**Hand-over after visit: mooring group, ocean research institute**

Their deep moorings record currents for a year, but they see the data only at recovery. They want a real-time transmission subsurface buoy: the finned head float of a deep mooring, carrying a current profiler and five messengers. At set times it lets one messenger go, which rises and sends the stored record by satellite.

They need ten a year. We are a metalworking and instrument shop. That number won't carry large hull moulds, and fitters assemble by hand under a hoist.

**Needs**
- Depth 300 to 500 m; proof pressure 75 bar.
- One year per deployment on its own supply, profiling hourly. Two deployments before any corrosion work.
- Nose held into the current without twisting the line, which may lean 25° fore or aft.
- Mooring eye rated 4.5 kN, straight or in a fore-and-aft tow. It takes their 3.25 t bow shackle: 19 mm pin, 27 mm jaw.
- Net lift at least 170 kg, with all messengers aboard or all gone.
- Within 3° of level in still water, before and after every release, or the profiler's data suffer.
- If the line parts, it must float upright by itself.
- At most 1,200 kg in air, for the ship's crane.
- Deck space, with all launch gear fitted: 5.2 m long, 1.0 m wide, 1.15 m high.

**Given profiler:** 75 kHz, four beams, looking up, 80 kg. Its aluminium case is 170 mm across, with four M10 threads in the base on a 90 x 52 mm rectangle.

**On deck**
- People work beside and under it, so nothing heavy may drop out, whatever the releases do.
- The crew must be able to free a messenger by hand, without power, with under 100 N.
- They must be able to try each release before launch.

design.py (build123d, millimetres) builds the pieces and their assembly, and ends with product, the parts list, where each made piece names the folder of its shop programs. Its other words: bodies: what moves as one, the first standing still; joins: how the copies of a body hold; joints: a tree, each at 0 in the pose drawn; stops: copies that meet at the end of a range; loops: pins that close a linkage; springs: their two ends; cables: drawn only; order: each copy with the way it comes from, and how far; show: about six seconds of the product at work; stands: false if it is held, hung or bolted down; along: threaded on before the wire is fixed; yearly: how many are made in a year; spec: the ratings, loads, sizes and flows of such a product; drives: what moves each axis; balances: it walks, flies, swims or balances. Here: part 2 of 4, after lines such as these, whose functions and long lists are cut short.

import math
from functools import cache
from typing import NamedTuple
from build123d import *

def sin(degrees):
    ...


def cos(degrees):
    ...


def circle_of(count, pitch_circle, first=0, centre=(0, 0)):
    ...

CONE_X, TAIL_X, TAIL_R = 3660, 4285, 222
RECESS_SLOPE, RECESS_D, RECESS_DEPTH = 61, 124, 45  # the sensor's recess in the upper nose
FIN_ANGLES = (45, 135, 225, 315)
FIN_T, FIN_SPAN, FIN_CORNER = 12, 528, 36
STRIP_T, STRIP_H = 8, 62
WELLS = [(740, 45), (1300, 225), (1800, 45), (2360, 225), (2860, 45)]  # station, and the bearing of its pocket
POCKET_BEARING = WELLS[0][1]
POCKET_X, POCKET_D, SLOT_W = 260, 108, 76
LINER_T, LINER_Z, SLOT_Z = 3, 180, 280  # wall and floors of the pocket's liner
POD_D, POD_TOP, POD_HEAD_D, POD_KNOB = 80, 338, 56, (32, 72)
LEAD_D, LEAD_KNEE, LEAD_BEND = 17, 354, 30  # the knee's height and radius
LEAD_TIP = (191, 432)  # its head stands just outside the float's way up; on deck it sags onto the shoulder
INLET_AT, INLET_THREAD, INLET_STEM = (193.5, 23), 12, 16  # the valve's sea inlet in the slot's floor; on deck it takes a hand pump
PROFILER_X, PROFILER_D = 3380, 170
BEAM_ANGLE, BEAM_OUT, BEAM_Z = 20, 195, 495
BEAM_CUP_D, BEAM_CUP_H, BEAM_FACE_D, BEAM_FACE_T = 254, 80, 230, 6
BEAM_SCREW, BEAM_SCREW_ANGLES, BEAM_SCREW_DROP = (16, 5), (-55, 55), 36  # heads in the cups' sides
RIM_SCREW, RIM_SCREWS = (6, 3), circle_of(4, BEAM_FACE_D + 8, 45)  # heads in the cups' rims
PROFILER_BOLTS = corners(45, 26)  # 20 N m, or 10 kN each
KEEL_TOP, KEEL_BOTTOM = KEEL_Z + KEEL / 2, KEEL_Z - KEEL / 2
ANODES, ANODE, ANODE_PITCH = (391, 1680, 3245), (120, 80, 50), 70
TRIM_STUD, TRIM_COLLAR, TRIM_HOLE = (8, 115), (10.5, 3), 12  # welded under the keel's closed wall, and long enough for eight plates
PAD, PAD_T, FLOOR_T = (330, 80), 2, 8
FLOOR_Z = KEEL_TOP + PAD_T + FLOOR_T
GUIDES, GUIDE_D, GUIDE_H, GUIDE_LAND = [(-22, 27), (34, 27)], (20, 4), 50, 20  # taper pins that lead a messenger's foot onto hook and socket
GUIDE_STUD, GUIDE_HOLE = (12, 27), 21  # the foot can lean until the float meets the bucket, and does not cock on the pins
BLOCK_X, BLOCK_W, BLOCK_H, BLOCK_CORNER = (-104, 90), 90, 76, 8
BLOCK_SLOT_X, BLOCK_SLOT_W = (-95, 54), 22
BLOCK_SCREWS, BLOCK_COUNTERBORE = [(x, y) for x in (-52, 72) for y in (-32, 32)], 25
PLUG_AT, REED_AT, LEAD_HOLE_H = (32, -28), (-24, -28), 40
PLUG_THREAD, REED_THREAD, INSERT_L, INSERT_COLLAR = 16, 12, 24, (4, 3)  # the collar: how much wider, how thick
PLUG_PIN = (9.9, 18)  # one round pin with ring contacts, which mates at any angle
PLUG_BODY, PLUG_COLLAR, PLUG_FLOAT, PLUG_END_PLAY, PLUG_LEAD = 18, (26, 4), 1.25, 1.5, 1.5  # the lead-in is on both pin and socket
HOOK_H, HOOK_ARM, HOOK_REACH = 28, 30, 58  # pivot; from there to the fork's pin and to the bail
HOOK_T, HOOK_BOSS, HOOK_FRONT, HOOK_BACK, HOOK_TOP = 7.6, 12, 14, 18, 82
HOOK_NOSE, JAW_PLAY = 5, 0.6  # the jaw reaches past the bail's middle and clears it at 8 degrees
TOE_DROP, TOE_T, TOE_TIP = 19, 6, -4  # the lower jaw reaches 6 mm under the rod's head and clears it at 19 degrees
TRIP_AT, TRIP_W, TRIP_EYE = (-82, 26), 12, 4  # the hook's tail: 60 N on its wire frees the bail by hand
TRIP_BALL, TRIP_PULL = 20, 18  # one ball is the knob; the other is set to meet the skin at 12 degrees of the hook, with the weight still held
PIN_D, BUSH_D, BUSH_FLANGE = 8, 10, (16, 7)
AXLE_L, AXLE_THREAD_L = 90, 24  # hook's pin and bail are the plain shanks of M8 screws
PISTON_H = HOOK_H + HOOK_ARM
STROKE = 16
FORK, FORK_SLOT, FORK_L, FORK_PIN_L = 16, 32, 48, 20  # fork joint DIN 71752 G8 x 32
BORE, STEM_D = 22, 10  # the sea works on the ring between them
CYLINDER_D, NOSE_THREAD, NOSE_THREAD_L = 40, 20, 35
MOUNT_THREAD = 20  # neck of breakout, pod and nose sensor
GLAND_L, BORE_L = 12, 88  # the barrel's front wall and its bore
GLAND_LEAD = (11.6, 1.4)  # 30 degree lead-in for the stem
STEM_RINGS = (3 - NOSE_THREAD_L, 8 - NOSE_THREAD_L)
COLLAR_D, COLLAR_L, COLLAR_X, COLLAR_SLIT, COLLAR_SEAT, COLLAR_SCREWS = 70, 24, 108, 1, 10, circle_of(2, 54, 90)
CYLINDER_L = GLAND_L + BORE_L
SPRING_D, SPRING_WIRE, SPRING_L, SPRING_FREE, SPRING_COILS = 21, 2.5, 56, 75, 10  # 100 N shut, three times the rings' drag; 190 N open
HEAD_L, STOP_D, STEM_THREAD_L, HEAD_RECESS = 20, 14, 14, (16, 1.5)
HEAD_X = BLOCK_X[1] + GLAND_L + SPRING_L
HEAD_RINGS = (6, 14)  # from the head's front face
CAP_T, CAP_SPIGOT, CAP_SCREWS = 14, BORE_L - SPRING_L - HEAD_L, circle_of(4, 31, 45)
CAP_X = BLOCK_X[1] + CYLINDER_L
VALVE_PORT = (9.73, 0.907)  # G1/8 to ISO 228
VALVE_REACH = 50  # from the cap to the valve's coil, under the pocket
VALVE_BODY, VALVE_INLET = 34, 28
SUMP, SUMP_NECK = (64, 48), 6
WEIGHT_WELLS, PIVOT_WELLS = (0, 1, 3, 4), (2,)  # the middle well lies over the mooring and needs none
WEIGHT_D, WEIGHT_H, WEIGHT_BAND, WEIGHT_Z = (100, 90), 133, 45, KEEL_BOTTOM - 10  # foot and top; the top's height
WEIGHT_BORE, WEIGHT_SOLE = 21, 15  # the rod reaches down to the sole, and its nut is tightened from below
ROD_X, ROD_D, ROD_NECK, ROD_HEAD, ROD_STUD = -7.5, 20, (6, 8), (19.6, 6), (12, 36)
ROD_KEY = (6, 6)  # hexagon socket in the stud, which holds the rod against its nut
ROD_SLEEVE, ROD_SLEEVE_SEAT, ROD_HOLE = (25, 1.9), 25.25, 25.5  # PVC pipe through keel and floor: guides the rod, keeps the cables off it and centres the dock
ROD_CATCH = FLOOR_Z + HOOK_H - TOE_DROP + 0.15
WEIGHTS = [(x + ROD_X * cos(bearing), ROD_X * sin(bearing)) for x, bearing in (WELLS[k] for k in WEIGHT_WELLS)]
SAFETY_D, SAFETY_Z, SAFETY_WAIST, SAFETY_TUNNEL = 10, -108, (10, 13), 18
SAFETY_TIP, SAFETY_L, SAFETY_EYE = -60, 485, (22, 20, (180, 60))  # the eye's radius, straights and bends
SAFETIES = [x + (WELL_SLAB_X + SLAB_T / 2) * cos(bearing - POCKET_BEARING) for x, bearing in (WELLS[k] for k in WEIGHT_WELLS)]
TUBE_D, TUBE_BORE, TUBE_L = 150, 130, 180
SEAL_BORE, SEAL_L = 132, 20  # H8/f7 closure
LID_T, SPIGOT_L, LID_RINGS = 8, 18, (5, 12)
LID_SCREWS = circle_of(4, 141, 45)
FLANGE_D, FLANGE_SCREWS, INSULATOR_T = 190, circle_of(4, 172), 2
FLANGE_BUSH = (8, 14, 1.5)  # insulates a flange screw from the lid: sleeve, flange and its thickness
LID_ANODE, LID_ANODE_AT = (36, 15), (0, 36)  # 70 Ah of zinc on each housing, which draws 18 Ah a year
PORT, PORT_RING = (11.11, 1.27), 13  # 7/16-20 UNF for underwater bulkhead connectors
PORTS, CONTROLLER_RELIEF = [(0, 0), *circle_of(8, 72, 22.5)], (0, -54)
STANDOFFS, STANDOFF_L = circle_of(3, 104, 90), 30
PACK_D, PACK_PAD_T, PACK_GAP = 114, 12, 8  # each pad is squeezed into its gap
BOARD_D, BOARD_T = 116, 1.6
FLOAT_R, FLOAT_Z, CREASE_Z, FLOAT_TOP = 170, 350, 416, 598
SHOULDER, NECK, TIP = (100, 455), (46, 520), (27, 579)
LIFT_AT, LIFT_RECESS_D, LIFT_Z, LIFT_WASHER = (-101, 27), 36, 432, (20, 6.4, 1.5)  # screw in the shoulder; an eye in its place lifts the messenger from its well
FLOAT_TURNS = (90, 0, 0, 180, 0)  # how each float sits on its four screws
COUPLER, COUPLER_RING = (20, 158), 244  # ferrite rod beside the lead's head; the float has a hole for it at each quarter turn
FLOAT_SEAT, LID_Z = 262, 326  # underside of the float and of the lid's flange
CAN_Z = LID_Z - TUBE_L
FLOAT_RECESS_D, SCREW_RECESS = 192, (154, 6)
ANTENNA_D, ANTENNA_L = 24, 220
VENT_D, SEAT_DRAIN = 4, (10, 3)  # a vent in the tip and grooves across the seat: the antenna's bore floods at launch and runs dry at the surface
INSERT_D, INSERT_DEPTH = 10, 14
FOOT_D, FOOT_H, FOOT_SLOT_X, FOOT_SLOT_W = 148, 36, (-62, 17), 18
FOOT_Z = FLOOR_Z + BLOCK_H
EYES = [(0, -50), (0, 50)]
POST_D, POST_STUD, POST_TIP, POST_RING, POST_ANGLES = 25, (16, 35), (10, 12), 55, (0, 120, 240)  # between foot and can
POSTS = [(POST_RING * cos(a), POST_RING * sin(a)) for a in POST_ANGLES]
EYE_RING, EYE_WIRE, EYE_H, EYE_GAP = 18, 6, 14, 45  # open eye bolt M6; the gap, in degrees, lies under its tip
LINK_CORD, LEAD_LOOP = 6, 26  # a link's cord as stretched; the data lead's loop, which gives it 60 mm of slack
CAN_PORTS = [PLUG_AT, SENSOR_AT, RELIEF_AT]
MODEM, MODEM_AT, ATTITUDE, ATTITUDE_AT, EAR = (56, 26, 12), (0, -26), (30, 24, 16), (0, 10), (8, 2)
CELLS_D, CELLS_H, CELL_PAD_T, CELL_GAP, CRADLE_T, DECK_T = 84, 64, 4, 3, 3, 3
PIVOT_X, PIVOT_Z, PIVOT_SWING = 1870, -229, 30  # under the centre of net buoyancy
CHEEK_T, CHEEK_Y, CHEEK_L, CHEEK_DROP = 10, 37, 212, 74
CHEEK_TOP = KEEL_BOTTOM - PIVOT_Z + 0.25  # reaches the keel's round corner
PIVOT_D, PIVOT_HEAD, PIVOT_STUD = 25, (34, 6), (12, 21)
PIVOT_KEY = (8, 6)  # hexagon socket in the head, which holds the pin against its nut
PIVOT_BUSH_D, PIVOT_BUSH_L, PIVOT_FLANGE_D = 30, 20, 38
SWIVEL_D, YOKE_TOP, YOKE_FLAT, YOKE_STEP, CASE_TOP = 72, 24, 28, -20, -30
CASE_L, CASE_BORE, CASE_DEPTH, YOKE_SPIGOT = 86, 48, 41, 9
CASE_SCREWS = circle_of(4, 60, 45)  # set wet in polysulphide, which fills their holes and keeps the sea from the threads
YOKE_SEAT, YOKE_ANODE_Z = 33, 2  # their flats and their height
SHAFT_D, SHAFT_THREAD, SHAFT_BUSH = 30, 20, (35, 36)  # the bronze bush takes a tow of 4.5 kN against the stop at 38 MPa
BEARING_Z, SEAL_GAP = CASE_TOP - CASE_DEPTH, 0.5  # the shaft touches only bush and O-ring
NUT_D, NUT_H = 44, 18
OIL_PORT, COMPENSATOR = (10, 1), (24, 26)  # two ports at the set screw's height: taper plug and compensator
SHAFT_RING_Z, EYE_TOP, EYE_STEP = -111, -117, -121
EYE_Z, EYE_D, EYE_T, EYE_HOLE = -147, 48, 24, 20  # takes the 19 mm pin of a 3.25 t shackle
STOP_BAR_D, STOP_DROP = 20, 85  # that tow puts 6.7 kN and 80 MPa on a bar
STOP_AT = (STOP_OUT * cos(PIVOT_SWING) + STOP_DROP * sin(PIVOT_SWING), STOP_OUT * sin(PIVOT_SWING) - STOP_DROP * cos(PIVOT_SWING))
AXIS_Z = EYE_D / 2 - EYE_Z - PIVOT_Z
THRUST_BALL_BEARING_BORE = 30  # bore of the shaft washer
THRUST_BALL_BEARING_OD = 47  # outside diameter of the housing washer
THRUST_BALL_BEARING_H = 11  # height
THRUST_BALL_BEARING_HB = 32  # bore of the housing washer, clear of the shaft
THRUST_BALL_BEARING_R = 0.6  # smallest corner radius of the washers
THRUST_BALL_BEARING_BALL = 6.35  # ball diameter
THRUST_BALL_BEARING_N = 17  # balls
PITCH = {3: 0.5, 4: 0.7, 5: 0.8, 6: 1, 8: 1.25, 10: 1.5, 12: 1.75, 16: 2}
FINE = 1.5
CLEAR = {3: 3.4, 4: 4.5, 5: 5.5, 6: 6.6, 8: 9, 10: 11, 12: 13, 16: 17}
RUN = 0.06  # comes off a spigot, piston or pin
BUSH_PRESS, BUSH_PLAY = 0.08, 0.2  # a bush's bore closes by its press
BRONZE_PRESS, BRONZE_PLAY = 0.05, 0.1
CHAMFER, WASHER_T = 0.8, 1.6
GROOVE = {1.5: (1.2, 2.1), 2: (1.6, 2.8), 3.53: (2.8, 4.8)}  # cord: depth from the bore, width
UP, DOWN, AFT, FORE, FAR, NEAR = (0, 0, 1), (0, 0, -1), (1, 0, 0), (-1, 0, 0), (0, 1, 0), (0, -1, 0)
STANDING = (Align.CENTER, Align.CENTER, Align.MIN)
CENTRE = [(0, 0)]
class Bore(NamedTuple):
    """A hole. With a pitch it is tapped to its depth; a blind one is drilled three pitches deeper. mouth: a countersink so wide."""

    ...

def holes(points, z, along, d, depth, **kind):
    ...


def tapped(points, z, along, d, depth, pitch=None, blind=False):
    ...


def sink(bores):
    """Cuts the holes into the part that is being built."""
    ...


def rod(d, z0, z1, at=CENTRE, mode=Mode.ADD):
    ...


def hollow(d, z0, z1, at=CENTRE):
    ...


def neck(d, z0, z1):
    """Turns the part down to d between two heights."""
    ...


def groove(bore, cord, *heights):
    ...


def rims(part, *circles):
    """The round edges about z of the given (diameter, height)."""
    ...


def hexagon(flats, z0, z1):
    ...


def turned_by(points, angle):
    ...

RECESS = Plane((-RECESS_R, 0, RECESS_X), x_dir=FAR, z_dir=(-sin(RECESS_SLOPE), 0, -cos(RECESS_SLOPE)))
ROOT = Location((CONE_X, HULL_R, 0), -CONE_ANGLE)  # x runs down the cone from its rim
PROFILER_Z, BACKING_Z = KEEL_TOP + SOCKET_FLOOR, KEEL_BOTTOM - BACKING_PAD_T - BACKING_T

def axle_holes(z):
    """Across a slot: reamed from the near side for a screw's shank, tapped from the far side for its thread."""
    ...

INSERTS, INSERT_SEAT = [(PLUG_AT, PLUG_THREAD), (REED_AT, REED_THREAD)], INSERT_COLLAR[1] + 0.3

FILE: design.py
BLOCK_TOP_HOLES = [
    *holes(BLOCK_SCREWS, BLOCK_H, DOWN, CLEAR[6], BLOCK_H),
    *holes(BLOCK_SCREWS, BLOCK_H, DOWN, 13, BLOCK_COUNTERBORE, blind=True),
    *(Bore((*at, BLOCK_H), DOWN, d + INSERT_COLLAR[0] + 1, INSERT_SEAT, blind=True) for at, d in INSERTS),
    *(Bore((*at, BLOCK_H), DOWN, d, BLOCK_H - LEAD_HOLE_H + 5, FINE, True) for at, d in INSERTS),
    *tapped(GUIDES, BLOCK_H, DOWN, GUIDE_STUD[0], GUIDE_STUD[1] + 3, blind=True),
]
BLOCK_SIDE_HOLES = [
    *(Bore((x, -BLOCK_W / 2, LEAD_HOLE_H), FAR, 10, BLOCK_W / 2 + y, blind=True) for x, y in (PLUG_AT, REED_AT)),
    *axle_holes(HOOK_H),
    Bore((BLOCK_X[1], 0, PISTON_H), FORE, NOSE_THREAD, BLOCK_X[1] - BLOCK_SLOT_X[1] + 4, FINE),
]


def slot_between(x, width):
    with BuildSketch() as plan:
        with Locations((sum(x) / 2, 0)):
            SlotOverall(x[1] - x[0], width)
    return plan.sketch


def make_hook_block():
    with BuildPart() as part:
        with BuildSketch():
            with Locations((sum(BLOCK_X) / 2, 0)):
                RectangleRounded(BLOCK_X[1] - BLOCK_X[0], BLOCK_W, BLOCK_CORNER)
            add(slot_between(BLOCK_SLOT_X, BLOCK_SLOT_W), mode=Mode.SUBTRACT)
        extrude(amount=BLOCK_H)
        sink(BLOCK_TOP_HOLES + BLOCK_SIDE_HOLES)
    return part.part


HOOK_HOLES = holes(CENTRE, HOOK_T / 2, DOWN, BUSH_D, HOOK_T, reamed=True) + holes([TRIP_AT], HOOK_T / 2, DOWN, TRIP_EYE, HOOK_T)


def make_hook():
    """y is up from the pivot. The jaw lies straight over the pivot, so the bail's pull has no moment; the slope above it lets the bail latch.
    The toe under the pivot carries the drop weight, keeps it while a messenger is latched, and lets it go in the full stroke.
    A pull on the tail frees the bail on deck; the stop on the trip wire ends it before the toe lets go."""
    jaw, throat = HOOK_REACH + PIN_D / 2 + JAW_PLAY, -PIN_D / 2 - 1.5
    lip, heel = (HOOK_NOSE, jaw), (throat, jaw)
    chin = (throat, HOOK_REACH - PIN_D / 2 - 2)
    gullet, gape, sole = ROD_X + ROD_D / 2 + 0.5, TOE_DROP - HOOK_BOSS, -TOE_DROP - TOE_T
    upper, lower = ((-HOOK_BACK, TRIP_AT[1] + side * TRIP_W / 2) for side in (1, -1))
    with BuildPart() as part:
        with BuildSketch() as plan:
            with BuildLine():
                ThreePointArc((-HOOK_BOSS, 0), (-HOOK_BOSS * cos(45), -HOOK_BOSS * sin(45)), (0, -HOOK_BOSS))
                Line((0, -HOOK_BOSS), (gullet, -HOOK_BOSS))
                ThreePointArc((gullet, -HOOK_BOSS), (gullet + gape / 2, -HOOK_BOSS - gape / 2), (gullet, -TOE_DROP))
                Polyline((gullet, -TOE_DROP), (TOE_TIP, -TOE_DROP), (TOE_TIP, -TOE_DROP - TOE_T / 3), (gullet, sole), (HOOK_FRONT, sole), (HOOK_FRONT, HOOK_ARM + HOOK_BOSS), chin, heel)
                Polyline(heel, lip, (HOOK_NOSE, jaw + 3), (-HOOK_BACK / 2, HOOK_TOP), (-HOOK_BACK, HOOK_TOP), upper, (TRIP_AT[0], upper[1]))
                ThreePointArc((TRIP_AT[0], upper[1]), (TRIP_AT[0] - TRIP_W / 2, TRIP_AT[1]), (TRIP_AT[0], lower[1]))
                Polyline((TRIP_AT[0], lower[1]), lower, (-HOOK_BOSS, 0))
            make_face()
            for corner in (chin, heel, upper, lower, (-HOOK_BACK, HOOK_TOP), (HOOK_FRONT, HOOK_ARM + HOOK_BOSS), (HOOK_FRONT, sole)):
                fillet(plan.vertices().sort_by_distance((*corner, 0))[0], 3.5)
            with Locations((0, HOOK_ARM + 2)):
                SlotCenterToCenter(6, PIN_D + 0.1, 90, mode=Mode.SUBTRACT)
        extrude(amount=HOOK_T / 2, both=True)
        sink(HOOK_HOLES)
    return part.part


def bush(d, length, bore, flange_d=0, flange_t=0, press=BUSH_PRESS, play=BUSH_PLAY):
    """A plain bearing; the part that is pressed in hangs under z = 0. Its neighbours keep it from working out."""
    with BuildPart() as part:
        rod(d + press, -length, 0)
        if flange_d:
            rod(flange_d, 0, flange_t)
        hollow(bore + play, -length, flange_t)
        chamfer(rims(part, (d + press, -length), (bore + play, flange_t)), 0.3)
    return part.part


def make_hook_bush():
    return bush(BUSH_D, HOOK_T / 2 - 0.2, PIN_D, *BUSH_FLANGE)


CYLINDER_HOLES = tapped(CAP_SCREWS, CYLINDER_L, DOWN, 4, 9, blind=True)


def make_cylinder():
    """z = 0 bears on the hook block. The air round the spring stays at one atmosphere."""
    with BuildPart() as part:
        rod(CYLINDER_D, 0, CYLINDER_L)
        rod(NOSE_THREAD, -NOSE_THREAD_L, 0)
        neck(NOSE_THREAD - 2.4, -3, 0)
        hollow(STEM_D, -NOSE_THREAD_L, GLAND_L)
        hollow(BORE, GLAND_L, CYLINDER_L)
        depth, width = GROOVE[1.5]
        for z in STEM_RINGS:
            hollow(STEM_D + 2 * depth, z - width / 2, z + width / 2)
        with Locations((0, 0, GLAND_L - GLAND_LEAD[1])):
            Cone(STEM_D / 2, GLAND_LEAD[0] / 2, GLAND_LEAD[1], align=STANDING, mode=Mode.SUBTRACT)
        chamfer(rims(part, (CYLINDER_D, 0), (CYLINDER_D, CYLINDER_L), (BORE, CYLINDER_L)), CHAMFER)
        chamfer(rims(part, (NOSE_THREAD, -NOSE_THREAD_L)), 1.2)
        sink(CYLINDER_HOLES)
    return part.part


STEM_L = HEAD_X - FORK_L
PISTON_HOLES = holes(circle_of(2, 11, 90), HEAD_L - HEAD_RECESS[1], DOWN, 3, 5, blind=True)  # for the pin spanner that screws it into the fork


def make_piston():
    """z = 0 is the head's front face. The sea on the stem's end holds it shut; the step under the head ends its stroke."""
    with BuildPart() as part:
        rod(BORE - RUN, 0, HEAD_L)
        rod(STOP_D, STROKE - SPRING_L, 0)
        rod(STEM_D - RUN, -STEM_L, 0)
        rod(8, -STEM_L - STEM_THREAD_L, -STEM_L)
        chamfer(rims(part, (BORE - RUN, 0), (BORE - RUN, HEAD_L), (STEM_D - RUN, -STEM_L)), 0.5)
        chamfer(rims(part, (8, -STEM_L - STEM_THREAD_L)), CHAMFER)
        neck(6.2, -STEM_L - 2.5, -STEM_L)
        groove(BORE, 2, *HEAD_RINGS)
        hollow(HEAD_RECESS[0], HEAD_L - HEAD_RECESS[1], HEAD_L)  # lets the sea start it off the cap
        sink(PISTON_HOLES)
    return part.part


CAP_HOLES = holes(CAP_SCREWS, CAP_T, DOWN, CLEAR[4], CAP_T)
CAP_PORT = tapped(CENTRE, CAP_T, DOWN, VALVE_PORT[0], CAP_T + CAP_SPIGOT, VALVE_PORT[1])


def make_cylinder_cap():
    with BuildPart() as part:
        rod(CYLINDER_D, 0, CAP_T)
        rod(BORE - RUN, -CAP_SPIGOT, 0)
        chamfer(rims(part, (CYLINDER_D, CAP_T), (BORE - RUN, -CAP_SPIGOT)), CHAMFER)
        groove(BORE, 2, -CAP_SPIGOT / 2)
        sink(CAP_HOLES + CAP_PORT)
    return part.part


def make_piston_spring():
    with BuildPart() as part:
        rod(SPRING_D, 0, SPRING_L)
        hollow(SPRING_D - 2 * SPRING_WIRE, 0, SPRING_L)
    return part.part


ROD_L = ROD_CATCH - WEIGHT_Z + WEIGHT_H - WEIGHT_SOLE
ROD_END, ROD_SLEEVE_L = -ROD_L - ROD_STUD[1], FLOOR_Z - 1 - KEEL_BOTTOM
WAIST_Z = SAFETY_Z - SAFETY_WAIST[1] / 2 - ROD_CATCH
SLEEVE_NOTCH = Bore((SAFETIES[0] - WEIGHTS[0][0], ROD_SLEEVE[0] / 2, SAFETY_Z - KEEL_BOTTOM), NEAR, SAFETY_D + 2, ROD_SLEEVE[0])


def make_rod_sleeve():
    """It is bonded with the safety pin in its notch, which lines it up."""
    with BuildPart() as part:
        rod(ROD_SLEEVE[0], 0, ROD_SLEEVE_L)
        hollow(ROD_SLEEVE[0] - 2 * ROD_SLEEVE[1], 0, ROD_SLEEVE_L)
        sink([SLEEVE_NOTCH])
    return part.part


def make_safety_pin():
    """Along y from its tip."""
    radius, straight, bends = SAFETY_EYE
    with BuildPart() as part:
        with BuildLine() as path:
            run = Line((0, 0), (0, SAFETY_L))
            for bend in bends:
                arc = JernArc(run @ 1, run % 1, radius, bend)
                run = Line(arc @ 1, arc @ 1 + (arc % 1) * straight)
        with BuildSketch(Plane.XZ):
            Circle(SAFETY_D / 2)
        sweep(path=path.line)
        chamfer(part.faces().filter_by(GeomType.PLANE).edges(), SAFETY_D / 5)
    return part.part


def make_weight_rod():
    """z = 0 is the underside of the head, which hangs on the hook's toe."""
    with BuildPart() as part:
        rod(ROD_D, -ROD_L, 0)
        rod(ROD_HEAD[0], 0, ROD_HEAD[1])
        neck(ROD_NECK[0], -ROD_NECK[1], 0)
        neck(SAFETY_WAIST[0], WAIST_Z, WAIST_Z + SAFETY_WAIST[1])
        rod(ROD_STUD[0], ROD_END, -ROD_L)
        chamfer(rims(part, ROD_HEAD), ROD_HEAD[1] / 2)
        chamfer(rims(part, (ROD_STUD[0], ROD_END), (ROD_D, -ROD_L)), 1.2)
        neck(ROD_STUD[0] - 2.6, -ROD_L - 2.6, -ROD_L)
        key_socket(ROD_KEY[0], ROD_END, ROD_END + ROD_KEY[1])
        hollow(ROD_KEY[0], ROD_END, ROD_END + ROD_KEY[1] + 2)  # room for the chips
    return part.part


WEIGHT_HOLES = holes(CENTRE, WEIGHT_H, DOWN, WEIGHT_BORE, WEIGHT_H - WEIGHT_SOLE, blind=True) + holes(CENTRE, 0, UP, CLEAR[ROD_STUD[0]], WEIGHT_SOLE)


def make_drop_weight():
    with BuildPart() as part:
        rod(WEIGHT_D[0], 0, WEIGHT_BAND)
        with Locations((0, 0, WEIGHT_BAND)):
            Cone(WEIGHT_D[0] / 2, WEIGHT_D[1] / 2, WEIGHT_H - WEIGHT_BAND, align=STANDING)
        sink(WEIGHT_HOLES)
    return part.part


# ================================================================ pressure housings
TUBE_HOLES = tapped(LID_SCREWS, 0, UP, 4, 10, blind=True) + tapped(LID_SCREWS, TUBE_L, DOWN, 4, 10, blind=True)


def make_housing_tube():
    with BuildPart() as part:
        rod(TUBE_D, 0, TUBE_L)
        hollow(TUBE_BORE, 0, TUBE_L)
        hollow(SEAL_BORE, 0, SEAL_L)
        hollow(SEAL_BORE, TUBE_L - SEAL_L, TUBE_L)
        chamfer(rims(part, (SEAL_BORE, 0), (SEAL_BORE, TUBE_L)), 1)
        sink(TUBE_HOLES)
    return part.part


def lid(d, bores):
    """z = 0 bears on the tube's end; the spigot with its two grooves hangs under it."""
    with BuildPart() as part:
        rod(d, 0, LID_T)
        rod(SEAL_BORE - RUN, -SPIGOT_L, 0)
        chamfer(rims(part, (d, LID_T), (SEAL_BORE - RUN, -SPIGOT_L)), CHAMFER)
        groove(SEAL_BORE, 3.53, *(-z for z in LID_RINGS))
        sink(bores)
    return part.part


def ports(points):
    return tapped(points, LID_T, DOWN, PORT[0], LID_T + SPIGOT_L, PORT[1])


def ears(size, at):
    return [(at[0] + side * (size[0] + EAR[0]) / 2, at[1]) for side in (-1, 1)]


def flipped(points):
    """The same points on a lid that is turned over about x."""
    return [(x, -y) for x, y in points]


LID_HOLES = holes(LID_SCREWS, LID_T, DOWN, CLEAR[4], LID_T)
STANDOFF_HOLES = tapped(STANDOFFS, -SPIGOT_L, UP, 3, 8, blind=True)
FLANGE_LID_HOLES = [
    *LID_HOLES, *holes(FLANGE_SCREWS, LID_T, DOWN, FLANGE_BUSH[0] + 0.3, LID_T), *ports(CENTRE), *STANDOFF_HOLES,
    *tapped(ears(MODEM, MODEM_AT), -SPIGOT_L, UP, 3, 8, blind=True), *tapped([LID_ANODE_AT], LID_T, DOWN, 6, 12, blind=True),
]
CAN_BOTTOM_HOLES = LID_HOLES + ports(flipped(CAN_PORTS)) + tapped(EYES + CENTRE, LID_T, DOWN, 6, 14.5, blind=True) + holes(flipped(POSTS), LID_T, DOWN, POST_TIP[0] + 0.5, POST_TIP[1] + 1, blind=True)
BLIND_LID_HOLES = LID_HOLES + ports(CENTRE)
CONNECTOR_LID_HOLES = LID_HOLES + ports([*PORTS, CONTROLLER_RELIEF]) + STANDOFF_HOLES


def make_flange_lid():
    return lid(FLANGE_D, FLANGE_LID_HOLES)


def make_can_bottom():
    return lid(TUBE_D, CAN_BOTTOM_HOLES)


def make_blind_lid():
    return lid(TUBE_D, BLIND_LID_HOLES)


def make_connector_lid():
    return lid(TUBE_D, CONNECTOR_LID_HOLES)


def make_insulator():
    with BuildPart() as part:
        rod(FLANGE_D, 0, INSULATOR_T)
        hollow(TUBE_D + 1, 0, INSULATOR_T)
        hollow(CLEAR[6], 0, INSULATOR_T, FLANGE_SCREWS)
    return part.part

def make_pack_pad():
    with BuildPart() as part:
        rod(TUBE_BORE - 1, 0, PACK_PAD_T)
        hollow(TUBE_BORE / 2, 0, PACK_PAD_T)
    return part.part


PACK_L, FILLER_L = (TUBE_L - 2 * (SPIGOT_L + pad) for pad in (PACK_GAP, PACK_PAD_T))


def make_pack_filler():
    return make_ring(TUBE_BORE, PACK_D, FILLER_L)


def round_board():
    with BuildPart() as part:
        rod(BOARD_D, 0, BOARD_T)
        hollow(3.2, 0, BOARD_T, STANDOFFS)
    return part.part


def make_messenger_board():
    return round_board()


def make_controller_board():
    return round_board()


# ================================================================ messenger
def on_ball(z):
    return math.sqrt(FLOAT_R**2 - (z - FLOAT_Z) ** 2), z


RECESS_TOP = LID_Z + LID_T
FLOAT_VENT = holes(CENTRE, FLOAT_TOP, DOWN, VENT_D, FLOAT_TOP - RECESS_TOP - ANTENNA_L)


def float_blank():
    """An onion of syntactic foam: a ball that fits the well, a creased shoulder, and a tip over the antenna."""
    crease = on_ball(CREASE_Z)
    with BuildPart() as part:
        with BuildSketch(Plane.XZ):
            with BuildLine():
                Line((0, FLOAT_SEAT), on_ball(FLOAT_SEAT))
                ThreePointArc(on_ball(FLOAT_SEAT), on_ball(FLOAT_Z), crease)
                shoulder = Line(crease, SHOULDER)
                flank = Line(NECK, TIP)
                Spline(SHOULDER, NECK, tangents=(shoulder % 1, flank % 0))
                Spline(TIP, (0, FLOAT_TOP), tangents=(flank % 1, (-1, 0)))
                Line((0, FLOAT_TOP), (0, FLOAT_SEAT))
            make_face()
        revolve(axis=Axis.Z)
        for d, z0, z1 in ((FLOAT_RECESS_D, FLOAT_SEAT, RECESS_TOP), (SCREW_RECESS[0], RECESS_TOP, RECESS_TOP + SCREW_RECESS[1]), (ANTENNA_D + 2, RECESS_TOP, RECESS_TOP + ANTENNA_L + 2)):
            with Locations((0, 0, z0)):
                Cone(d / 2 + (z1 - z0) * sin(1), d / 2, z1 - z0, align=STANDING, mode=Mode.SUBTRACT)
        with BuildSketch(Plane.XY.offset(RECESS_TOP)):
            with PolarLocations(0, 2, 45, 180):
                Rectangle(2 * FLOAT_R, SEAT_DRAIN[0])
            Circle(FLOAT_RECESS_D / 2, mode=Mode.INTERSECT)
        extrude(amount=SEAT_DRAIN[1], mode=Mode.SUBTRACT)
        hollow(INSERT_D + 0.2, RECESS_TOP, RECESS_TOP + INSERT_DEPTH + 1, FLANGE_SCREWS)
        bore, depth = COUPLER[0] + 0.4, COUPLER[1] + 2
        with Locations(*[(x, y, FLOAT_SEAT) for x, y in circle_of(4, COUPLER_RING)]):
            Cone(bore / 2 + depth * sin(1), bore / 2, depth, align=STANDING, mode=Mode.SUBTRACT)
        with Locations((*LIFT_AT, LIFT_Z)):
            Cone(LIFT_RECESS_D / 2, LIFT_RECESS_D / 2 + 2, NECK[1] - LIFT_Z, align=STANDING, mode=Mode.SUBTRACT)
        hollow(INSERT_D + 0.2, LIFT_Z - INSERT_DEPTH - 1, LIFT_Z, [LIFT_AT])
    return part.part


def make_float():
    with BuildPart() as part:
        add(float_blank())
        sink(FLOAT_VENT)
    return part.part


BAIL_H = HOOK_H + HOOK_REACH - BLOCK_H
FOOT_TOP_HOLES = [
    *tapped(EYES, FOOT_H, DOWN, 6, 14.5, blind=True),
    *holes([PLUG_AT], FOOT_H, DOWN, PLUG_BODY + 2 * PLUG_FLOAT, FOOT_H),
    *tapped(POSTS, FOOT_H, DOWN, POST_STUD[0], FOOT_H),
    *holes(GUIDES, FOOT_H, DOWN, GUIDE_HOLE, FOOT_H),
]
FOOT_COUNTERBORES = [Bore((0, side * FOOT_D / 2, BAIL_H), (0, -side, 0), 14, (FOOT_D - AXLE_L) / 2, blind=True) for side in (-1, 1)]
PLUG_SEAT = holes([PLUG_AT], 0, UP, PLUG_COLLAR[0] + 2 * PLUG_FLOAT + 0.5, PLUG_COLLAR[1], blind=True)
FOOT_OTHER_HOLES = [*axle_holes(BAIL_H), *holes([REED_AT], 0, UP, 9.9, 5, blind=True, reamed=True)]


def make_foot():
    with BuildPart() as part:
        with BuildSketch():
            Circle(FOOT_D / 2)
            add(slot_between(FOOT_SLOT_X, FOOT_SLOT_W), mode=Mode.SUBTRACT)
        extrude(amount=FOOT_H)
        sink(FOOT_TOP_HOLES + FOOT_COUNTERBORES + PLUG_SEAT + FOOT_OTHER_HOLES)
    return part.part


POST_L = CAN_Z - LID_T - FOOT_Z - FOOT_H


def make_foot_post():
    """Three of these keep foot and can apart, so that a push on the float latches the bail."""
    with BuildPart() as part:
        rod(POST_D, 0, POST_L)
        rod(POST_TIP[0], POST_L, POST_L + POST_TIP[1])
        rod(POST_STUD[0], -POST_STUD[1], 0)
        chamfer(rims(part, (POST_STUD[0], -POST_STUD[1]), (POST_TIP[0], POST_L + POST_TIP[1])), FINE)
        neck(POST_STUD[0] - 3, -3, 0)
    return part.part


DECK_HOLES = tapped(ears(ATTITUDE, ATTITUDE_AT), DECK_T, DOWN, 3, DECK_T)
CELL_LEAD_AT, DECK_GROMMET = (24, -8), (12, 6, 14)


def make_battery_deck():
    with BuildPart() as part:
        rod(BOARD_D, 0, DECK_T)
        hollow(CLEAR[3], 0, DECK_T, STANDOFFS)
        hollow(DECK_GROMMET[0], 0, DECK_T, [CELL_LEAD_AT])
        sink(DECK_HOLES)
    return part.part


CRADLE_DEPTH = CELL_GAP + CELLS_H


def make_cell_pad():
    return make_ring(CELLS_D, CELLS_D - 14, CELL_PAD_T)


def make_battery_cradle():
    """Hangs under z = 0."""
    with BuildPart() as part:
        rod(BOARD_D, -CRADLE_T, 0)
        rod(CELLS_D + 0.6 + 2 * CRADLE_T, -CRADLE_DEPTH - CRADLE_T, 0)
        hollow(CELLS_D + 0.6, -CRADLE_DEPTH, 0)
        hollow(CELLS_D / 2, -CRADLE_DEPTH - CRADLE_T, 0)
        hollow(CLEAR[3], -CRADLE_T, 0, STANDOFFS)
        chamfer(rims(part, (CELLS_D + 0.6, 0)), CHAMFER)
    return part.part


# ================================================================ mooring
STOPS = [(side * STOP_AT[0], STOP_AT[1]) for side in (1, -1)]
CHEEK_HOLES = holes(CENTRE, CHEEK_T, DOWN, PIVOT_D, CHEEK_T, reamed=True)


def make_cheek():
    with BuildPart() as part:
        with BuildSketch() as plan:
            with Locations((0, -CHEEK_DROP)):
                Rectangle(CHEEK_L, CHEEK_DROP + CHEEK_TOP, align=(Align.CENTER, Align.MIN))
            fillet(plan.vertices().group_by(Axis.Y)[0], STOP_BAR_D)
            with Locations(*STOPS):
                Circle(STOP_BAR_D / 2 + 0.1, mode=Mode.SUBTRACT)
        extrude(amount=CHEEK_T)
        sink(CHEEK_HOLES)
    return part.part


CHEEKS_W = 2 * (CHEEK_Y + CHEEK_T)


def make_stop_bar():
    with BuildPart() as part:
        Cylinder(STOP_BAR_D / 2, CHEEKS_W + 10)
    return part.part


PIVOT_KEY_Z = PIVOT_HEAD[1] - PIVOT_KEY[1]


def make_pivot_pin():
    grip = CHEEKS_W - 0.2
    with BuildPart() as part:
        rod(PIVOT_HEAD[0], 0, PIVOT_HEAD[1])
        rod(PIVOT_D - RUN, -grip, 0)
        rod(PIVOT_STUD[0], -grip - PIVOT_STUD[1], -grip)
        chamfer(rims(part, (PIVOT_HEAD[0], PIVOT_HEAD[1]), (PIVOT_D - RUN, -grip)), CHAMFER)
        chamfer(rims(part, (PIVOT_STUD[0], -grip - PIVOT_STUD[1])), 1.2)
        neck(PIVOT_STUD[0] - 2.6, -grip - 2.6, -grip)
        key_socket(PIVOT_KEY[0], PIVOT_KEY_Z, PIVOT_HEAD[1])
        hollow(PIVOT_KEY[0], PIVOT_KEY_Z - 2, PIVOT_HEAD[1])  # room for the chips
    return part.part


def make_pivot_bush():
    return bush(PIVOT_BUSH_D, PIVOT_BUSH_L, PIVOT_D, PIVOT_FLANGE_D, CHEEK_Y - YOKE_FLAT - 0.5)


YOKE_ANODES = [Bore((side * YOKE_SEAT, 0, YOKE_ANODE_Z), (-side, 0, 0), 6, 11, PITCH[6], True) for side in (1, -1)]
YOKE_HOLES = tapped(CASE_SCREWS, CASE_TOP, UP, 6, 16, blind=True) + YOKE_ANODES
YOKE_RING_Z = CASE_TOP - 4


def flats(half_width, z0, z1, turn=0):
    with Locations(*[Rot(0, 0, turn) * Pos(0, side * (half_width + SWIVEL_D / 2), z0) for side in (1, -1)]):
        Box(2 * SWIVEL_D, SWIVEL_D, z1 - z0, align=STANDING, mode=Mode.SUBTRACT)


def yoke_blank():
    with BuildPart() as part:
        rod(SWIVEL_D, CASE_TOP, YOKE_TOP)
        rod(CASE_BORE - RUN, CASE_TOP - YOKE_SPIGOT, CASE_TOP)
        chamfer(rims(part, (SWIVEL_D, YOKE_TOP), (CASE_BORE - RUN, CASE_TOP - YOKE_SPIGOT)), CHAMFER)
        groove(CASE_BORE, 2, YOKE_RING_Z)
    return part.part


def make_yoke():
    with BuildPart() as part:
        add(yoke_blank())
        flats(YOKE_FLAT, YOKE_STEP, YOKE_TOP)
        flats(YOKE_SEAT, YOKE_STEP, YOKE_TOP, 90)
        sink([Bore((0, YOKE_FLAT, 0), NEAR, PIVOT_BUSH_D, 2 * YOKE_FLAT), *YOKE_HOLES])
    return part.part


NUT_Z, SET_SCREW_H = BEARING_Z + THRUST_BALL_BEARING_H, NUT_H / 2 + 1
OIL_PORTS = [Bore((side * SWIVEL_D / 2, 0, NUT_Z + SET_SCREW_H), (-side, 0, 0), OIL_PORT[0], (SWIVEL_D - CASE_BORE) / 2 + 1, OIL_PORT[1]) for side in (1, -1)]
CASE_HOLES = holes(CASE_SCREWS, CASE_TOP, DOWN, CLEAR[6], CASE_L / 2) + holes(CASE_SCREWS, CASE_TOP - CASE_L, UP, CLEAR[6], CASE_L / 2) + OIL_PORTS


def make_swivel_case():
    """The nut's set screw is tightened through an oil port. The case is then filled and bled through the two, and the compensator
    keeps the oil at the sea's pressure: the rings hold no pressure, and the sea doesn't lift the shaft off its bearing."""
    bottom = CASE_TOP - CASE_L
    with BuildPart() as part:
        rod(SWIVEL_D, bottom, CASE_TOP)
        hollow(CASE_BORE, BEARING_Z, CASE_TOP)
        hollow(SHAFT_BUSH[0], BEARING_Z - SHAFT_BUSH[1], BEARING_Z)
        hollow(SHAFT_D + SEAL_GAP, bottom, BEARING_Z)
        chamfer(rims(part, (SWIVEL_D, bottom), (CASE_BORE, CASE_TOP), (SHAFT_D + SEAL_GAP, bottom)), CHAMFER)
        sink(CASE_HOLES)
    return part.part


def make_swivel_bush():
    return bush(*SHAFT_BUSH, SHAFT_D, press=BRONZE_PRESS, play=BRONZE_PLAY)


EYE_HOLES = [Bore((0, EYE_T / 2, EYE_Z), NEAR, EYE_HOLE, EYE_T)]


def eye_blank():
    with BuildPart() as part:
        rod(EYE_D, EYE_Z - EYE_D / 2, EYE_TOP)
        fillet(rims(part, (EYE_D, EYE_Z - EYE_D / 2)), EYE_D / 2 - 4)
        rod(SHAFT_D, EYE_TOP, NUT_Z)
        rod(SHAFT_THREAD, NUT_Z, NUT_Z + NUT_H + 1)
        chamfer(rims(part, (SHAFT_D, NUT_Z), (EYE_D, EYE_TOP)), CHAMFER)
        chamfer(rims(part, (SHAFT_THREAD, NUT_Z + NUT_H + 1)), 1.2)
        neck(SHAFT_THREAD - 2.4, NUT_Z, NUT_Z + 3)
        groove(SHAFT_D + SEAL_GAP, 2, SHAFT_RING_Z)
    return part.part


def make_swivel_eye():
    with BuildPart() as part:
        add(eye_blank())
        flats(EYE_T / 2, EYE_Z - EYE_D / 2, EYE_STEP)
        sink(EYE_HOLES)
    return part.part


NUT_THREAD = tapped(CENTRE, NUT_H, DOWN, SHAFT_THREAD, NUT_H, FINE)
NUT_HOLES = [Bore((NUT_D / 2, 0, SET_SCREW_H), FORE, 5, (NUT_D - SHAFT_THREAD) / 2 + 1, PITCH[5]), *holes(circle_of(2, 34, 90), NUT_H, DOWN, 4, 5, blind=True)]


def make_swivel_nut():
    """Tightened by a pin spanner and locked by a set screw."""
    with BuildPart() as part:
        rod(NUT_D, 0, NUT_H)
        chamfer(rims(part, (NUT_D, NUT_H)), CHAMFER)
        sink(NUT_THREAD + NUT_HOLES)
    return part.part


# ================================================================ bought parts
CAP_HEAD = {3: (5.5, 2.5), 4: (7, 3), 5: (8.5, 4), 6: (10, 5), 8: (13, 6), 10: (16, 8), 12: (18, 10)}  # head, key
BUTTON_HEAD = {5: (9.5, 2.75, 3), 6: (10.5, 3.3, 4)}  # head, height, key
HEXAGON = {8: (13, 5.3, 6.8, 9.2), 10: (16, 6.4, 8.4, 11.4), 12: (18, 7.5, 10.8, 14.4)}  # flats, bolt head, nut body, nut with its insert


def shank(d, length):
    rod(d, -length + 0.6, 0)
    with Locations((0, 0, -length)):
        Cone(d / 2 - 0.6, d / 2, 0.6, align=STANDING)


def key_socket(flats, z0, z1):
    add(Solid.extrude(Face(Wire.make_polygon([(x, y, z0) for x, y in circle_of(6, flats / cos(30))])), (0, 0, z1 - z0)), mode=Mode.SUBTRACT)


def make_cap_screw(d, length):
    head, key = CAP_HEAD[d]
    with BuildPart() as part:
        rod(head, 0, d)
        chamfer(rims(part, (head, d)), d / 12)
        shank(d, length)
        key_socket(key, 0.45 * d, d)
    return part.part


def make_button_screw(d, length):
    head, high, key = BUTTON_HEAD[d]
    with BuildPart() as part:
        rod(head, 0, high)
        fillet(rims(part, (head, high)), 0.8 * high)
        shank(d, length)
        key_socket(key, 0.8, high)
    return part.part


def make_oil_plug():
    with BuildPart() as part:
        shank(OIL_PORT[0], 8)
        key_socket(5, -4, 0)
    return part.part


def make_compensator():
    with BuildPart() as part:
        shank(OIL_PORT[0], 8)
        rod(OIL_PORT[0], 0, 1)
        hexagon(22, 1, 6)
        rod(COMPENSATOR[0], 6, COMPENSATOR[1])
        fillet(rims(part, COMPENSATOR), 3)
        hollow(3, COMPENSATOR[1] - 3, COMPENSATOR[1], circle_of(3, 10))  # the sea's way to the bladder
    return part.part


def make_insulating_bush(bore, length, d, flange_d, flange_t):
    with BuildPart() as part:
        rod(d, -length, 0)
        rod(flange_d, 0, flange_t)
        hollow(bore + 0.3, -length, flange_t)
    return part.part


def make_tapping_screw():
    with BuildPart() as part:
        rod(8, 0, 3.1)
        fillet(rims(part, (8, 3.1)), 1.6)
        shank(4.2, 16)
    return part.part


def make_set_screw():
    with BuildPart() as part:
        shank(5, 12)
        key_socket(2.5, -3, 0)
    return part.part


def make_hexagon_bolt(d, length):
    with BuildPart() as part:
        hexagon(HEXAGON[d][0], 0, HEXAGON[d][1])
        shank(d, length)
    return part.part


def make_trim_stud():
    with BuildPart() as part:
        shank(*TRIM_STUD)
        rod(TRIM_COLLAR[0], -TRIM_COLLAR[1], 0)  # as welded
    return part.part


def make_lock_nut(d):
    across, _, body, high = HEXAGON[d]
    with BuildPart() as part:
        hexagon(across, 0, body)
        rod(across - 1, body, high)
        chamfer(rims(part, (across - 1, high)), 1)
        hollow(d, 0, high)
    return part.part


def make_thin_nut(d):
    with BuildPart() as part:
        hexagon(1.5 * d, 0, d / 2)
        hollow(d, 0, d / 2)
    return part.part


def make_ring(d, bore, high):
    with BuildPart() as part:
        rod(d, 0, high)
        hollow(bore, 0, high)
    return part.part


def make_dowel(d, length, edge=CHAMFER):
    with BuildPart() as part:
        rod(d, 0, length)
        chamfer(rims(part, (d, 0), (d, length)), edge)
    return part.part


def make_o_ring(bore, cord):
    with BuildPart() as part:
        Torus((bore + cord) / 2, cord / 2)
    return part.part


def make_standoff():
    with BuildPart() as part:
        hexagon(5.5, 0, STANDOFF_L)
        shank(3, 6)
        hollow(3, STANDOFF_L - 8, STANDOFF_L)
    return part.part


def make_eye_bolt():
    with BuildPart() as part:
        with BuildSketch(Plane.XY.offset(EYE_H)):
            with Locations((EYE_RING / 2, 0)):
                Circle(EYE_WIRE / 2)
        revolve(axis=Axis((0, 0, EYE_H), NEAR), revolution_arc=360 - EYE_GAP)
        rod(14, 0, 4)
        shank(6, 13)
    return part.part


LINK_ENDS = (FOOT_Z + FOOT_H + EYE_H + EYE_RING / 2, CAN_Z - LID_T - EYE_H - EYE_RING / 2)


def make_rubber_link():
    """An endless moulded ring, 24 x 7, stretched by 41% to 1.6 MPa; a lacing hook draws it over the second eye's tip with 155 N.
    The two pull the can onto the foot's posts with 250 N and give under a knock. Either alone, a quarter relaxed, still holds the can's lift."""
    with BuildPart() as part:
        with BuildSketch(Plane.YZ, mode=Mode.PRIVATE) as loop:
            with Locations((0, sum(LINK_ENDS) / 2)):
                SlotCenterToCenter(LINK_ENDS[1] - LINK_ENDS[0], EYE_WIRE + LINK_CORD, 90)
        path = loop.sketch.faces()[0].outer_wire()
        with BuildSketch(Plane(path @ 0, z_dir=path % 0)):
            Circle(LINK_CORD / 2)
        sweep(path=path)
    return part.part


def make_trip_ball():
    with BuildPart() as part:
        Sphere(TRIP_BALL / 2)
        hollow(2, -TRIP_BALL, TRIP_BALL)
    return part.part


COLLAR_TAPS = tapped(COLLAR_SCREWS, COLLAR_SLIT / 2, UP, 5, 14)


def collar_half(bores):
    """Half of a shaft anode, over the x axis."""
    with BuildPart() as part:
        with BuildSketch(Plane.YZ):
            Circle(COLLAR_D / 2)
            Circle(CYLINDER_D / 2, mode=Mode.SUBTRACT)
        extrude(amount=COLLAR_L / 2, both=True)
        split(bisect_by=Plane.XY.offset(COLLAR_SLIT / 2))
        sink(bores)
    return part.part


def make_collar_top():
    return collar_half(holes(COLLAR_SCREWS, 0, UP, CLEAR[5], COLLAR_SEAT) + holes(COLLAR_SCREWS, COLLAR_D / 2, DOWN, 9.5, COLLAR_D / 2 - COLLAR_SEAT))


def make_collar_bottom():
    return collar_half(COLLAR_TAPS)


def make_fork():
    with BuildPart() as part:
        with Locations((-10, 0, 0)):
            Box(FORK_L - 2, FORK, FORK, align=(Align.MIN, Align.CENTER, Align.CENTER))
            Box(FORK_SLOT - 4, FORK / 2, FORK, align=(Align.MIN, Align.CENTER, Align.CENTER), mode=Mode.SUBTRACT)
        add(Solid.make_cylinder(7, 12, Plane((FORK_L, 0, 0), z_dir=FORE)))
        with Locations((FORK_SLOT, 0, 0)):
            Box(FORK_SLOT, FORK / 2, FORK, align=(Align.MAX, Align.CENTER, Align.CENTER), mode=Mode.SUBTRACT)
        sink([Bore((0, FORK / 2, 0), NEAR, PIN_D, FORK), Bore((FORK_L, 0, 0), FORE, 8, FORK_L - FORK_SLOT)])
    return part.part


SUMP_PORT = Bore((VALVE_BODY / 2, 0, VALVE_REACH), FORE, VALVE_PORT[0], 10, VALVE_PORT[1])


def make_solenoid_valve():
    """Its outlet pipe runs down z to the cylinder's cap; the coil stands toward -x, the exhaust port faces +x, and the inlet ends in a hose elbow."""
    with BuildPart() as part:
        port_stud(19, 8, VALVE_PORT[0], 8)
        rod(12, 8, VALVE_REACH)
        with Locations((0, 0, VALVE_REACH)):
            Box(VALVE_BODY, VALVE_BODY, 42)
        rod(14, VALVE_REACH, VALVE_REACH + VALVE_INLET + 7)
        add(Solid.make_cylinder(19, 60, Plane((-VALVE_BODY / 2, 0, VALVE_REACH), z_dir=FORE)))
        add(Solid.make_cylinder(7, 14, Plane((-77, 0, VALVE_REACH), z_dir=FORE)))
        hollow(4, -8, VALVE_REACH + 3)
        sink([SUMP_PORT])
        sink([SUMP_PORT._replace(d=3, depth=VALVE_BODY / 2)])
    return part.part


def make_sump():
    with BuildPart() as part:
        port_stud(19, SUMP_NECK, VALVE_PORT[0], 8)
        rod(SUMP[0], SUMP_NECK, SUMP_NECK + SUMP[1])
        fillet(rims(part, (SUMP[0], SUMP_NECK), (SUMP[0], SUMP_NECK + SUMP[1])), 12)
    return part.part


def make_inlet():
    with BuildPart() as part:
        shank(INLET_THREAD, INLET_STEM)
        hexagon(17, 0, 6)
        rod(16, 6, 12)
        rod(20, 12, 34)  # strainer cap
        chamfer(rims(part, (20, 34)), 2)
    return part.part


def make_coupler():
    """A coil on a ferrite rod, potted; its collar is bonded to the float's underside."""
    with BuildPart() as part:
        rod(COUPLER[0], 0, COUPLER[1])
        chamfer(rims(part, COUPLER), 2)
        rod(2 * COUPLER[0], -4, 0)
    return part.part


def port_stud(flats, high, d=PORT[0], length=20):
    """A stud, and a hexagon with the groove for its face seal."""
    depth, width = GROOVE[1.5]
    shank(d, length)
    hexagon(flats, 0, high)
    add(Solid.make_cylinder((PORT_RING + 1.5 + width) / 2, depth) - Solid.make_cylinder((PORT_RING + 1.5 - width) / 2, depth), mode=Mode.SUBTRACT)


def bulkhead(d, high, boot=0):
    with BuildPart() as part:
        port_stud(19, 6)
        rod(d, 6, high)
        chamfer(rims(part, (d, high)), d / 10)
        if boot:
            rod(9, high, high + boot)
    return part.part


CONNECTOR_L = 40  # with its mated plug


def make_connector():
    return bulkhead(16, CONNECTOR_L - 10, 10)


def make_arming_plug():
    return bulkhead(18, 34)


def make_relief_valve():
    return bulkhead(15, 10)


def make_can_sensor():
    return bulkhead(17, 30)


def make_antenna():
    with BuildPart() as part:
        port_stud(22, 12)
        rod(ANTENNA_D, 12, ANTENNA_L)
        fillet(rims(part, (ANTENNA_D, ANTENNA_L)), 10)
    return part.part


def make_module(size):
    """A boxed module with two ears."""
    with BuildPart() as part:
        Box(*size, align=STANDING)
        Box(size[0] + 2 * EAR[0], 10, EAR[1], align=STANDING)
        hollow(CLEAR[3], 0, EAR[1], ears(size, (0, 0)))
    return part.part


def collared(d):
    """A threaded body under a collar with two holes for a pin spanner."""
    wider, thick = INSERT_COLLAR
    shank(d, INSERT_L - INSERT_SEAT)
    rod(d + wider, 0, thick)
    hollow(2, thick - 2, thick, circle_of(2, d))


def make_dock_socket():
    with BuildPart() as part:
        collared(PLUG_THREAD)
        hollow(10, 2 - PLUG_PIN[1], INSERT_SEAT)
        chamfer(rims(part, (10, INSERT_COLLAR[1])), PLUG_LEAD)
    return part.part


PLUG_SHOULDER = FOOT_H + PLUG_END_PLAY


def make_foot_plug():
    """Its nut tightens on its own shoulder. The foot pushes it home by the collar and draws it by the nut."""
    with BuildPart() as part:
        rod(PLUG_COLLAR[0], 0, PLUG_COLLAR[1])
        rod(PLUG_BODY, 0, PLUG_SHOULDER)
        rod(PLUG_THREAD, 0, PLUG_SHOULDER + 10)
        rod(10, 0, FOOT_H + 16)
        rod(PLUG_PIN[0], -PLUG_PIN[1], 0)
        chamfer(rims(part, (PLUG_PIN[0], -PLUG_PIN[1])), PLUG_LEAD)
        hollow(2, 0, 2, circle_of(2, PLUG_COLLAR[0] - 4))  # for a pin spanner
    return part.part


def make_reed_switch():
    with BuildPart() as part:
        collared(REED_THREAD)
    return part.part


BREAKOUT, BREAKOUT_PLUG = (40, 44), (15, 20)  # the trunk's plug stands on top, where a hand reaches it in the empty well


def make_breakout():
    with BuildPart() as part:
        shank(MOUNT_THREAD, FLOOR_T)
        rod(BREAKOUT[0], 0, BREAKOUT[1])
        fillet(rims(part, BREAKOUT), 3)
        rod(BREAKOUT_PLUG[0], BREAKOUT[1], BREAKOUT[1] + BREAKOUT_PLUG[1])
    return part.part


GROMMET_LIP = 2


def make_grommet(hole, bore, flange, wall):
    """The wall lies in its groove, under z = 0."""
    with BuildPart() as part:
        rod(flange, 0, GROMMET_LIP)
        rod(flange, -wall - GROMMET_LIP, -wall)
        fillet(part.edges().filter_by(GeomType.CIRCLE), 0.4 * GROMMET_LIP)
        rod(hole, -wall, 0)
        hollow(bore, -wall - GROMMET_LIP, GROMMET_LIP)
        fillet(rims(part, (bore, GROMMET_LIP), (bore, -wall - GROMMET_LIP)), 0.2 * GROMMET_LIP)
    return part.part


POD_Z, POD_STEM = LINER_Z + 2 * LINER_T, 20
POD_H = POD_TOP - POD_Z


def make_pod():
    with BuildPart() as part:
        rod(POD_D, 0, POD_H - 34)
        chamfer(rims(part, (POD_D, POD_H - 34)), 4)
        rod(POD_HEAD_D, 0, POD_H)
        fillet(rims(part, (POD_HEAD_D, POD_H)), 3)
        shank(MOUNT_THREAD, POD_STEM)
        with Locations(Plane((0, 0, POD_H - 12), z_dir=FAR)):
            Cylinder(POD_KNOB[0] / 2 - 5, POD_KNOB[1] / 2, align=STANDING)
        with Locations(Plane((0, POD_KNOB[1] / 2, POD_H - 12), z_dir=FAR)):
            Cylinder(POD_KNOB[0] / 2, POD_KNOB[1] / 2, align=STANDING)
        fillet(part.faces().sort_by(Axis.Y)[-1].edges(), 8)
        hollow(12, POD_H - 12, POD_H)
    return part.part


LEAD_WAY = Vector(LEAD_TIP[0] - POCKET_X, 0, LEAD_TIP[1] - LEAD_KNEE).normalized()


def make_lead():
    """A moulded lead that rises from the pod and holds its head 45 mm from the coupler in the float's shoulder."""
    with BuildPart() as part:
        with BuildLine(Plane.XZ) as path:
            FilletPolyline((POCKET_X, POD_TOP), (POCKET_X, LEAD_KNEE), LEAD_TIP, radius=LEAD_BEND)
        with BuildSketch(Plane((POCKET_X, 0, POD_TOP))):
            Circle(LEAD_D / 2)
        sweep(path=path.line)
        rod(12.1, POD_TOP - 11, POD_TOP, [(POCKET_X, 0)])
    return part.part


def make_lead_head():
    return make_dowel(LEAD_D + 4, 16, 3)


def make_nose_sensor():
    with BuildPart() as part:
        rod(72, 0, RECESS_DEPTH - 6)
        fillet(rims(part, (72, RECESS_DEPTH - 6)), 8)
        rod(26, 0, RECESS_DEPTH)
        shank(MOUNT_THREAD, POD_STEM)
    return part.part


def make_anode():
    with BuildPart() as part:
        Box(*ANODE, align=STANDING)
        chamfer(part.faces().sort_by(Axis.Z)[-1].edges(), 8)
        hollow(CLEAR[8], 0, ANODE[2], circle_of(2, ANODE_PITCH))
    return part.part


BEAMS = [Rot(0, 0, a) * Pos(BEAM_OUT, 0, BEAM_Z) * Rot(0, BEAM_ANGLE, 0) for a in (45, 135, 225, 315)]
PROFILER_HOLES = holes(PROFILER_BOLTS, PROFILER_Z, UP, 10, 24)
PROFILER_TOP = BEAM_Z - 30
BEAM_SCREWS = [Rot(0, 0, a) * Pos(BEAM_CUP_D / 2 - BEAM_SCREW[1] / 2, 0, -BEAM_SCREW_DROP) * Rot(0, 90, 0) for a in BEAM_SCREW_ANGLES]


def make_profiler_case():
    with BuildPart() as part:
        rod(PROFILER_D, PROFILER_Z, PROFILER_TOP)
        chamfer(rims(part, (PROFILER_D, PROFILER_Z)), 3)
        rod(16, KEEL_TOP, PROFILER_Z)  # connector
        rod(36, PROFILER_Z, BEAM_Z + 30)  # temperature and pressure port
        with Locations(*BEAMS):
            Cylinder(BEAM_CUP_D / 2, BEAM_CUP_H, align=(Align.CENTER, Align.CENTER, Align.MAX), mode=Mode.SUBTRACT)
        sink(PROFILER_HOLES)
    return part.part


def make_profiler_head():
    with BuildPart() as cup:
        rod(BEAM_CUP_D, -BEAM_CUP_H, 0)
        fillet(rims(cup, (BEAM_CUP_D, -BEAM_CUP_H)), 18)
        fillet(rims(cup, (BEAM_CUP_D, 0)), 4)
        hollow(BEAM_FACE_D, -BEAM_FACE_T, 0)
        hollow(RIM_SCREW[0] + 0.4, -RIM_SCREW[1] / 2, 0, RIM_SCREWS)
        with Locations(*BEAM_SCREWS):
            Cylinder(BEAM_SCREW[0] / 2 + 1, BEAM_SCREW[1], align=STANDING, mode=Mode.SUBTRACT)
    with BuildPart() as part:
        with Locations(*BEAMS):
            add(cup.part)
    return part.part


def make_profiler_screw(d, high):
    with BuildPart() as part:
        rod(d, 0, high)
        chamfer(rims(part, (d, high)), high / 5)
        key_socket(3 * d / 8, 0.4 * high, high)
    return part.part


def make_profiler_face():
    with BuildPart() as part:
        rod(BEAM_FACE_D, -BEAM_FACE_T, 0)
    return part.part


def thrust_ball_bearing_helper(bore, outside):
    with BuildPart() as washer:
        Cylinder(outside / 2, (THRUST_BALL_BEARING_H - 0.55 * THRUST_BALL_BEARING_BALL) / 2, align=(Align.CENTER, Align.CENTER, Align.MIN))
        Cylinder(bore / 2, THRUST_BALL_BEARING_H, mode=Mode.SUBTRACT)
        fillet(washer.edges().filter_by(GeomType.CIRCLE).group_by(Axis.Z)[0], THRUST_BALL_BEARING_R)
        with Locations((0, 0, THRUST_BALL_BEARING_H / 2 + 0.02 * THRUST_BALL_BEARING_BALL - 0.02)):
            Torus((THRUST_BALL_BEARING_BORE + THRUST_BALL_BEARING_OD) / 4, 0.52 * THRUST_BALL_BEARING_BALL, mode=Mode.SUBTRACT)  # the groove that the balls run in
    return washer.part


def make_thrust_ball_bearing_housing_washer():
    return thrust_ball_bearing_helper(THRUST_BALL_BEARING_HB, THRUST_BALL_BEARING_OD)

def make_thrust_ball_bearing_balls():
    with BuildPart() as balls:
        Cylinder((THRUST_BALL_BEARING_BORE + THRUST_BALL_BEARING_OD) / 4 + 0.58 * THRUST_BALL_BEARING_BALL, 0.35 * THRUST_BALL_BEARING_BALL)  # the cage
        Cylinder((THRUST_BALL_BEARING_BORE + THRUST_BALL_BEARING_OD) / 4 - 0.58 * THRUST_BALL_BEARING_BALL, THRUST_BALL_BEARING_H, mode=Mode.SUBTRACT)
        with PolarLocations((THRUST_BALL_BEARING_BORE + THRUST_BALL_BEARING_OD) / 4, THRUST_BALL_BEARING_N):
            Sphere(THRUST_BALL_BEARING_BALL / 2)
    return Pos(0, 0, THRUST_BALL_BEARING_H / 2) * balls.part


def make_thrust_ball_bearing_shaft_washer():
    return Location((0, 0, THRUST_BALL_BEARING_H), (180, 0, 0)) * thrust_ball_bearing_helper(THRUST_BALL_BEARING_BORE, THRUST_BALL_BEARING_OD - 0.2)


# ================================================================ places
HULL = Pos(0, 0, AXIS_Z)
ALONG = Rot(0, 90, 0)  # z runs aft
OVER = Rot(180, 0, 0)
ABOUT = Rot(0, 0, 180)
SIDEWAYS = Rot(90, 0, 0)  # y is up, z toward the near side
ACROSS = Plane.YZ.location
DOCKS = [HULL * Pos(x, 0, 0) * Rot(0, 0, bearing) for x, bearing in WELLS]
FLOORS = [dock * Pos(0, 0, FLOOR_Z) for dock in DOCKS]
BAYS = [HULL * Pos(x, 0, 0) * Rot(0, 0, bearing - POCKET_BEARING) for x, bearing in WELLS]
WEIGHT_BAYS = [BAYS[k] for k in WEIGHT_WELLS]
HOOKS = [floor * Pos(0, 0, HOOK_H) * SIDEWAYS for floor in FLOORS]
RAMS = [floor * Pos(0, 0, PISTON_H) * ALONG for floor in FLOORS]
COLLARS = [floor * Pos(COLLAR_X, 0, PISTON_H) for floor in FLOORS]
FINS = [HULL * Rot(angle, 0, 0) for angle in FIN_ANGLES]
STRIPS = [fin * ROOT * Pos(0, 0, -FIN_T / 2 - STRIP_T) for fin in FINS]
PALE_STRIP = 2
PIVOT = HULL * Pos(PIVOT_X, 0, PIVOT_Z)
PROFILER = HULL * Pos(PROFILER_X, 0, 0)
CUP = HULL * ALONG * RECESS.location
FLOATS = [dock * Rot(0, 0, turn) for dock, turn in zip(DOCKS, FLOAT_TURNS)]
SUMPS = [ram * Pos(VALVE_BODY / 2, 0, CAP_X + CAP_T + VALVE_REACH) * ALONG for ram in RAMS]
TAIL = HULL * Pos(TAIL_X, 0, 0) * ACROSS

# A trip wire's way in its bay: down through the floor, aslant to the skin, and out to its knob.
TRIP_TOP = Vector(*turned_by([(TRIP_AT[0], 0)], POCKET_BEARING)[0], FLOOR_Z + HOOK_H + TRIP_AT[1] - TRIP_W / 2)
TRIP_KNEE = Vector(TRIP_TOP.X, TRIP_TOP.Y, KEEL_TOP)
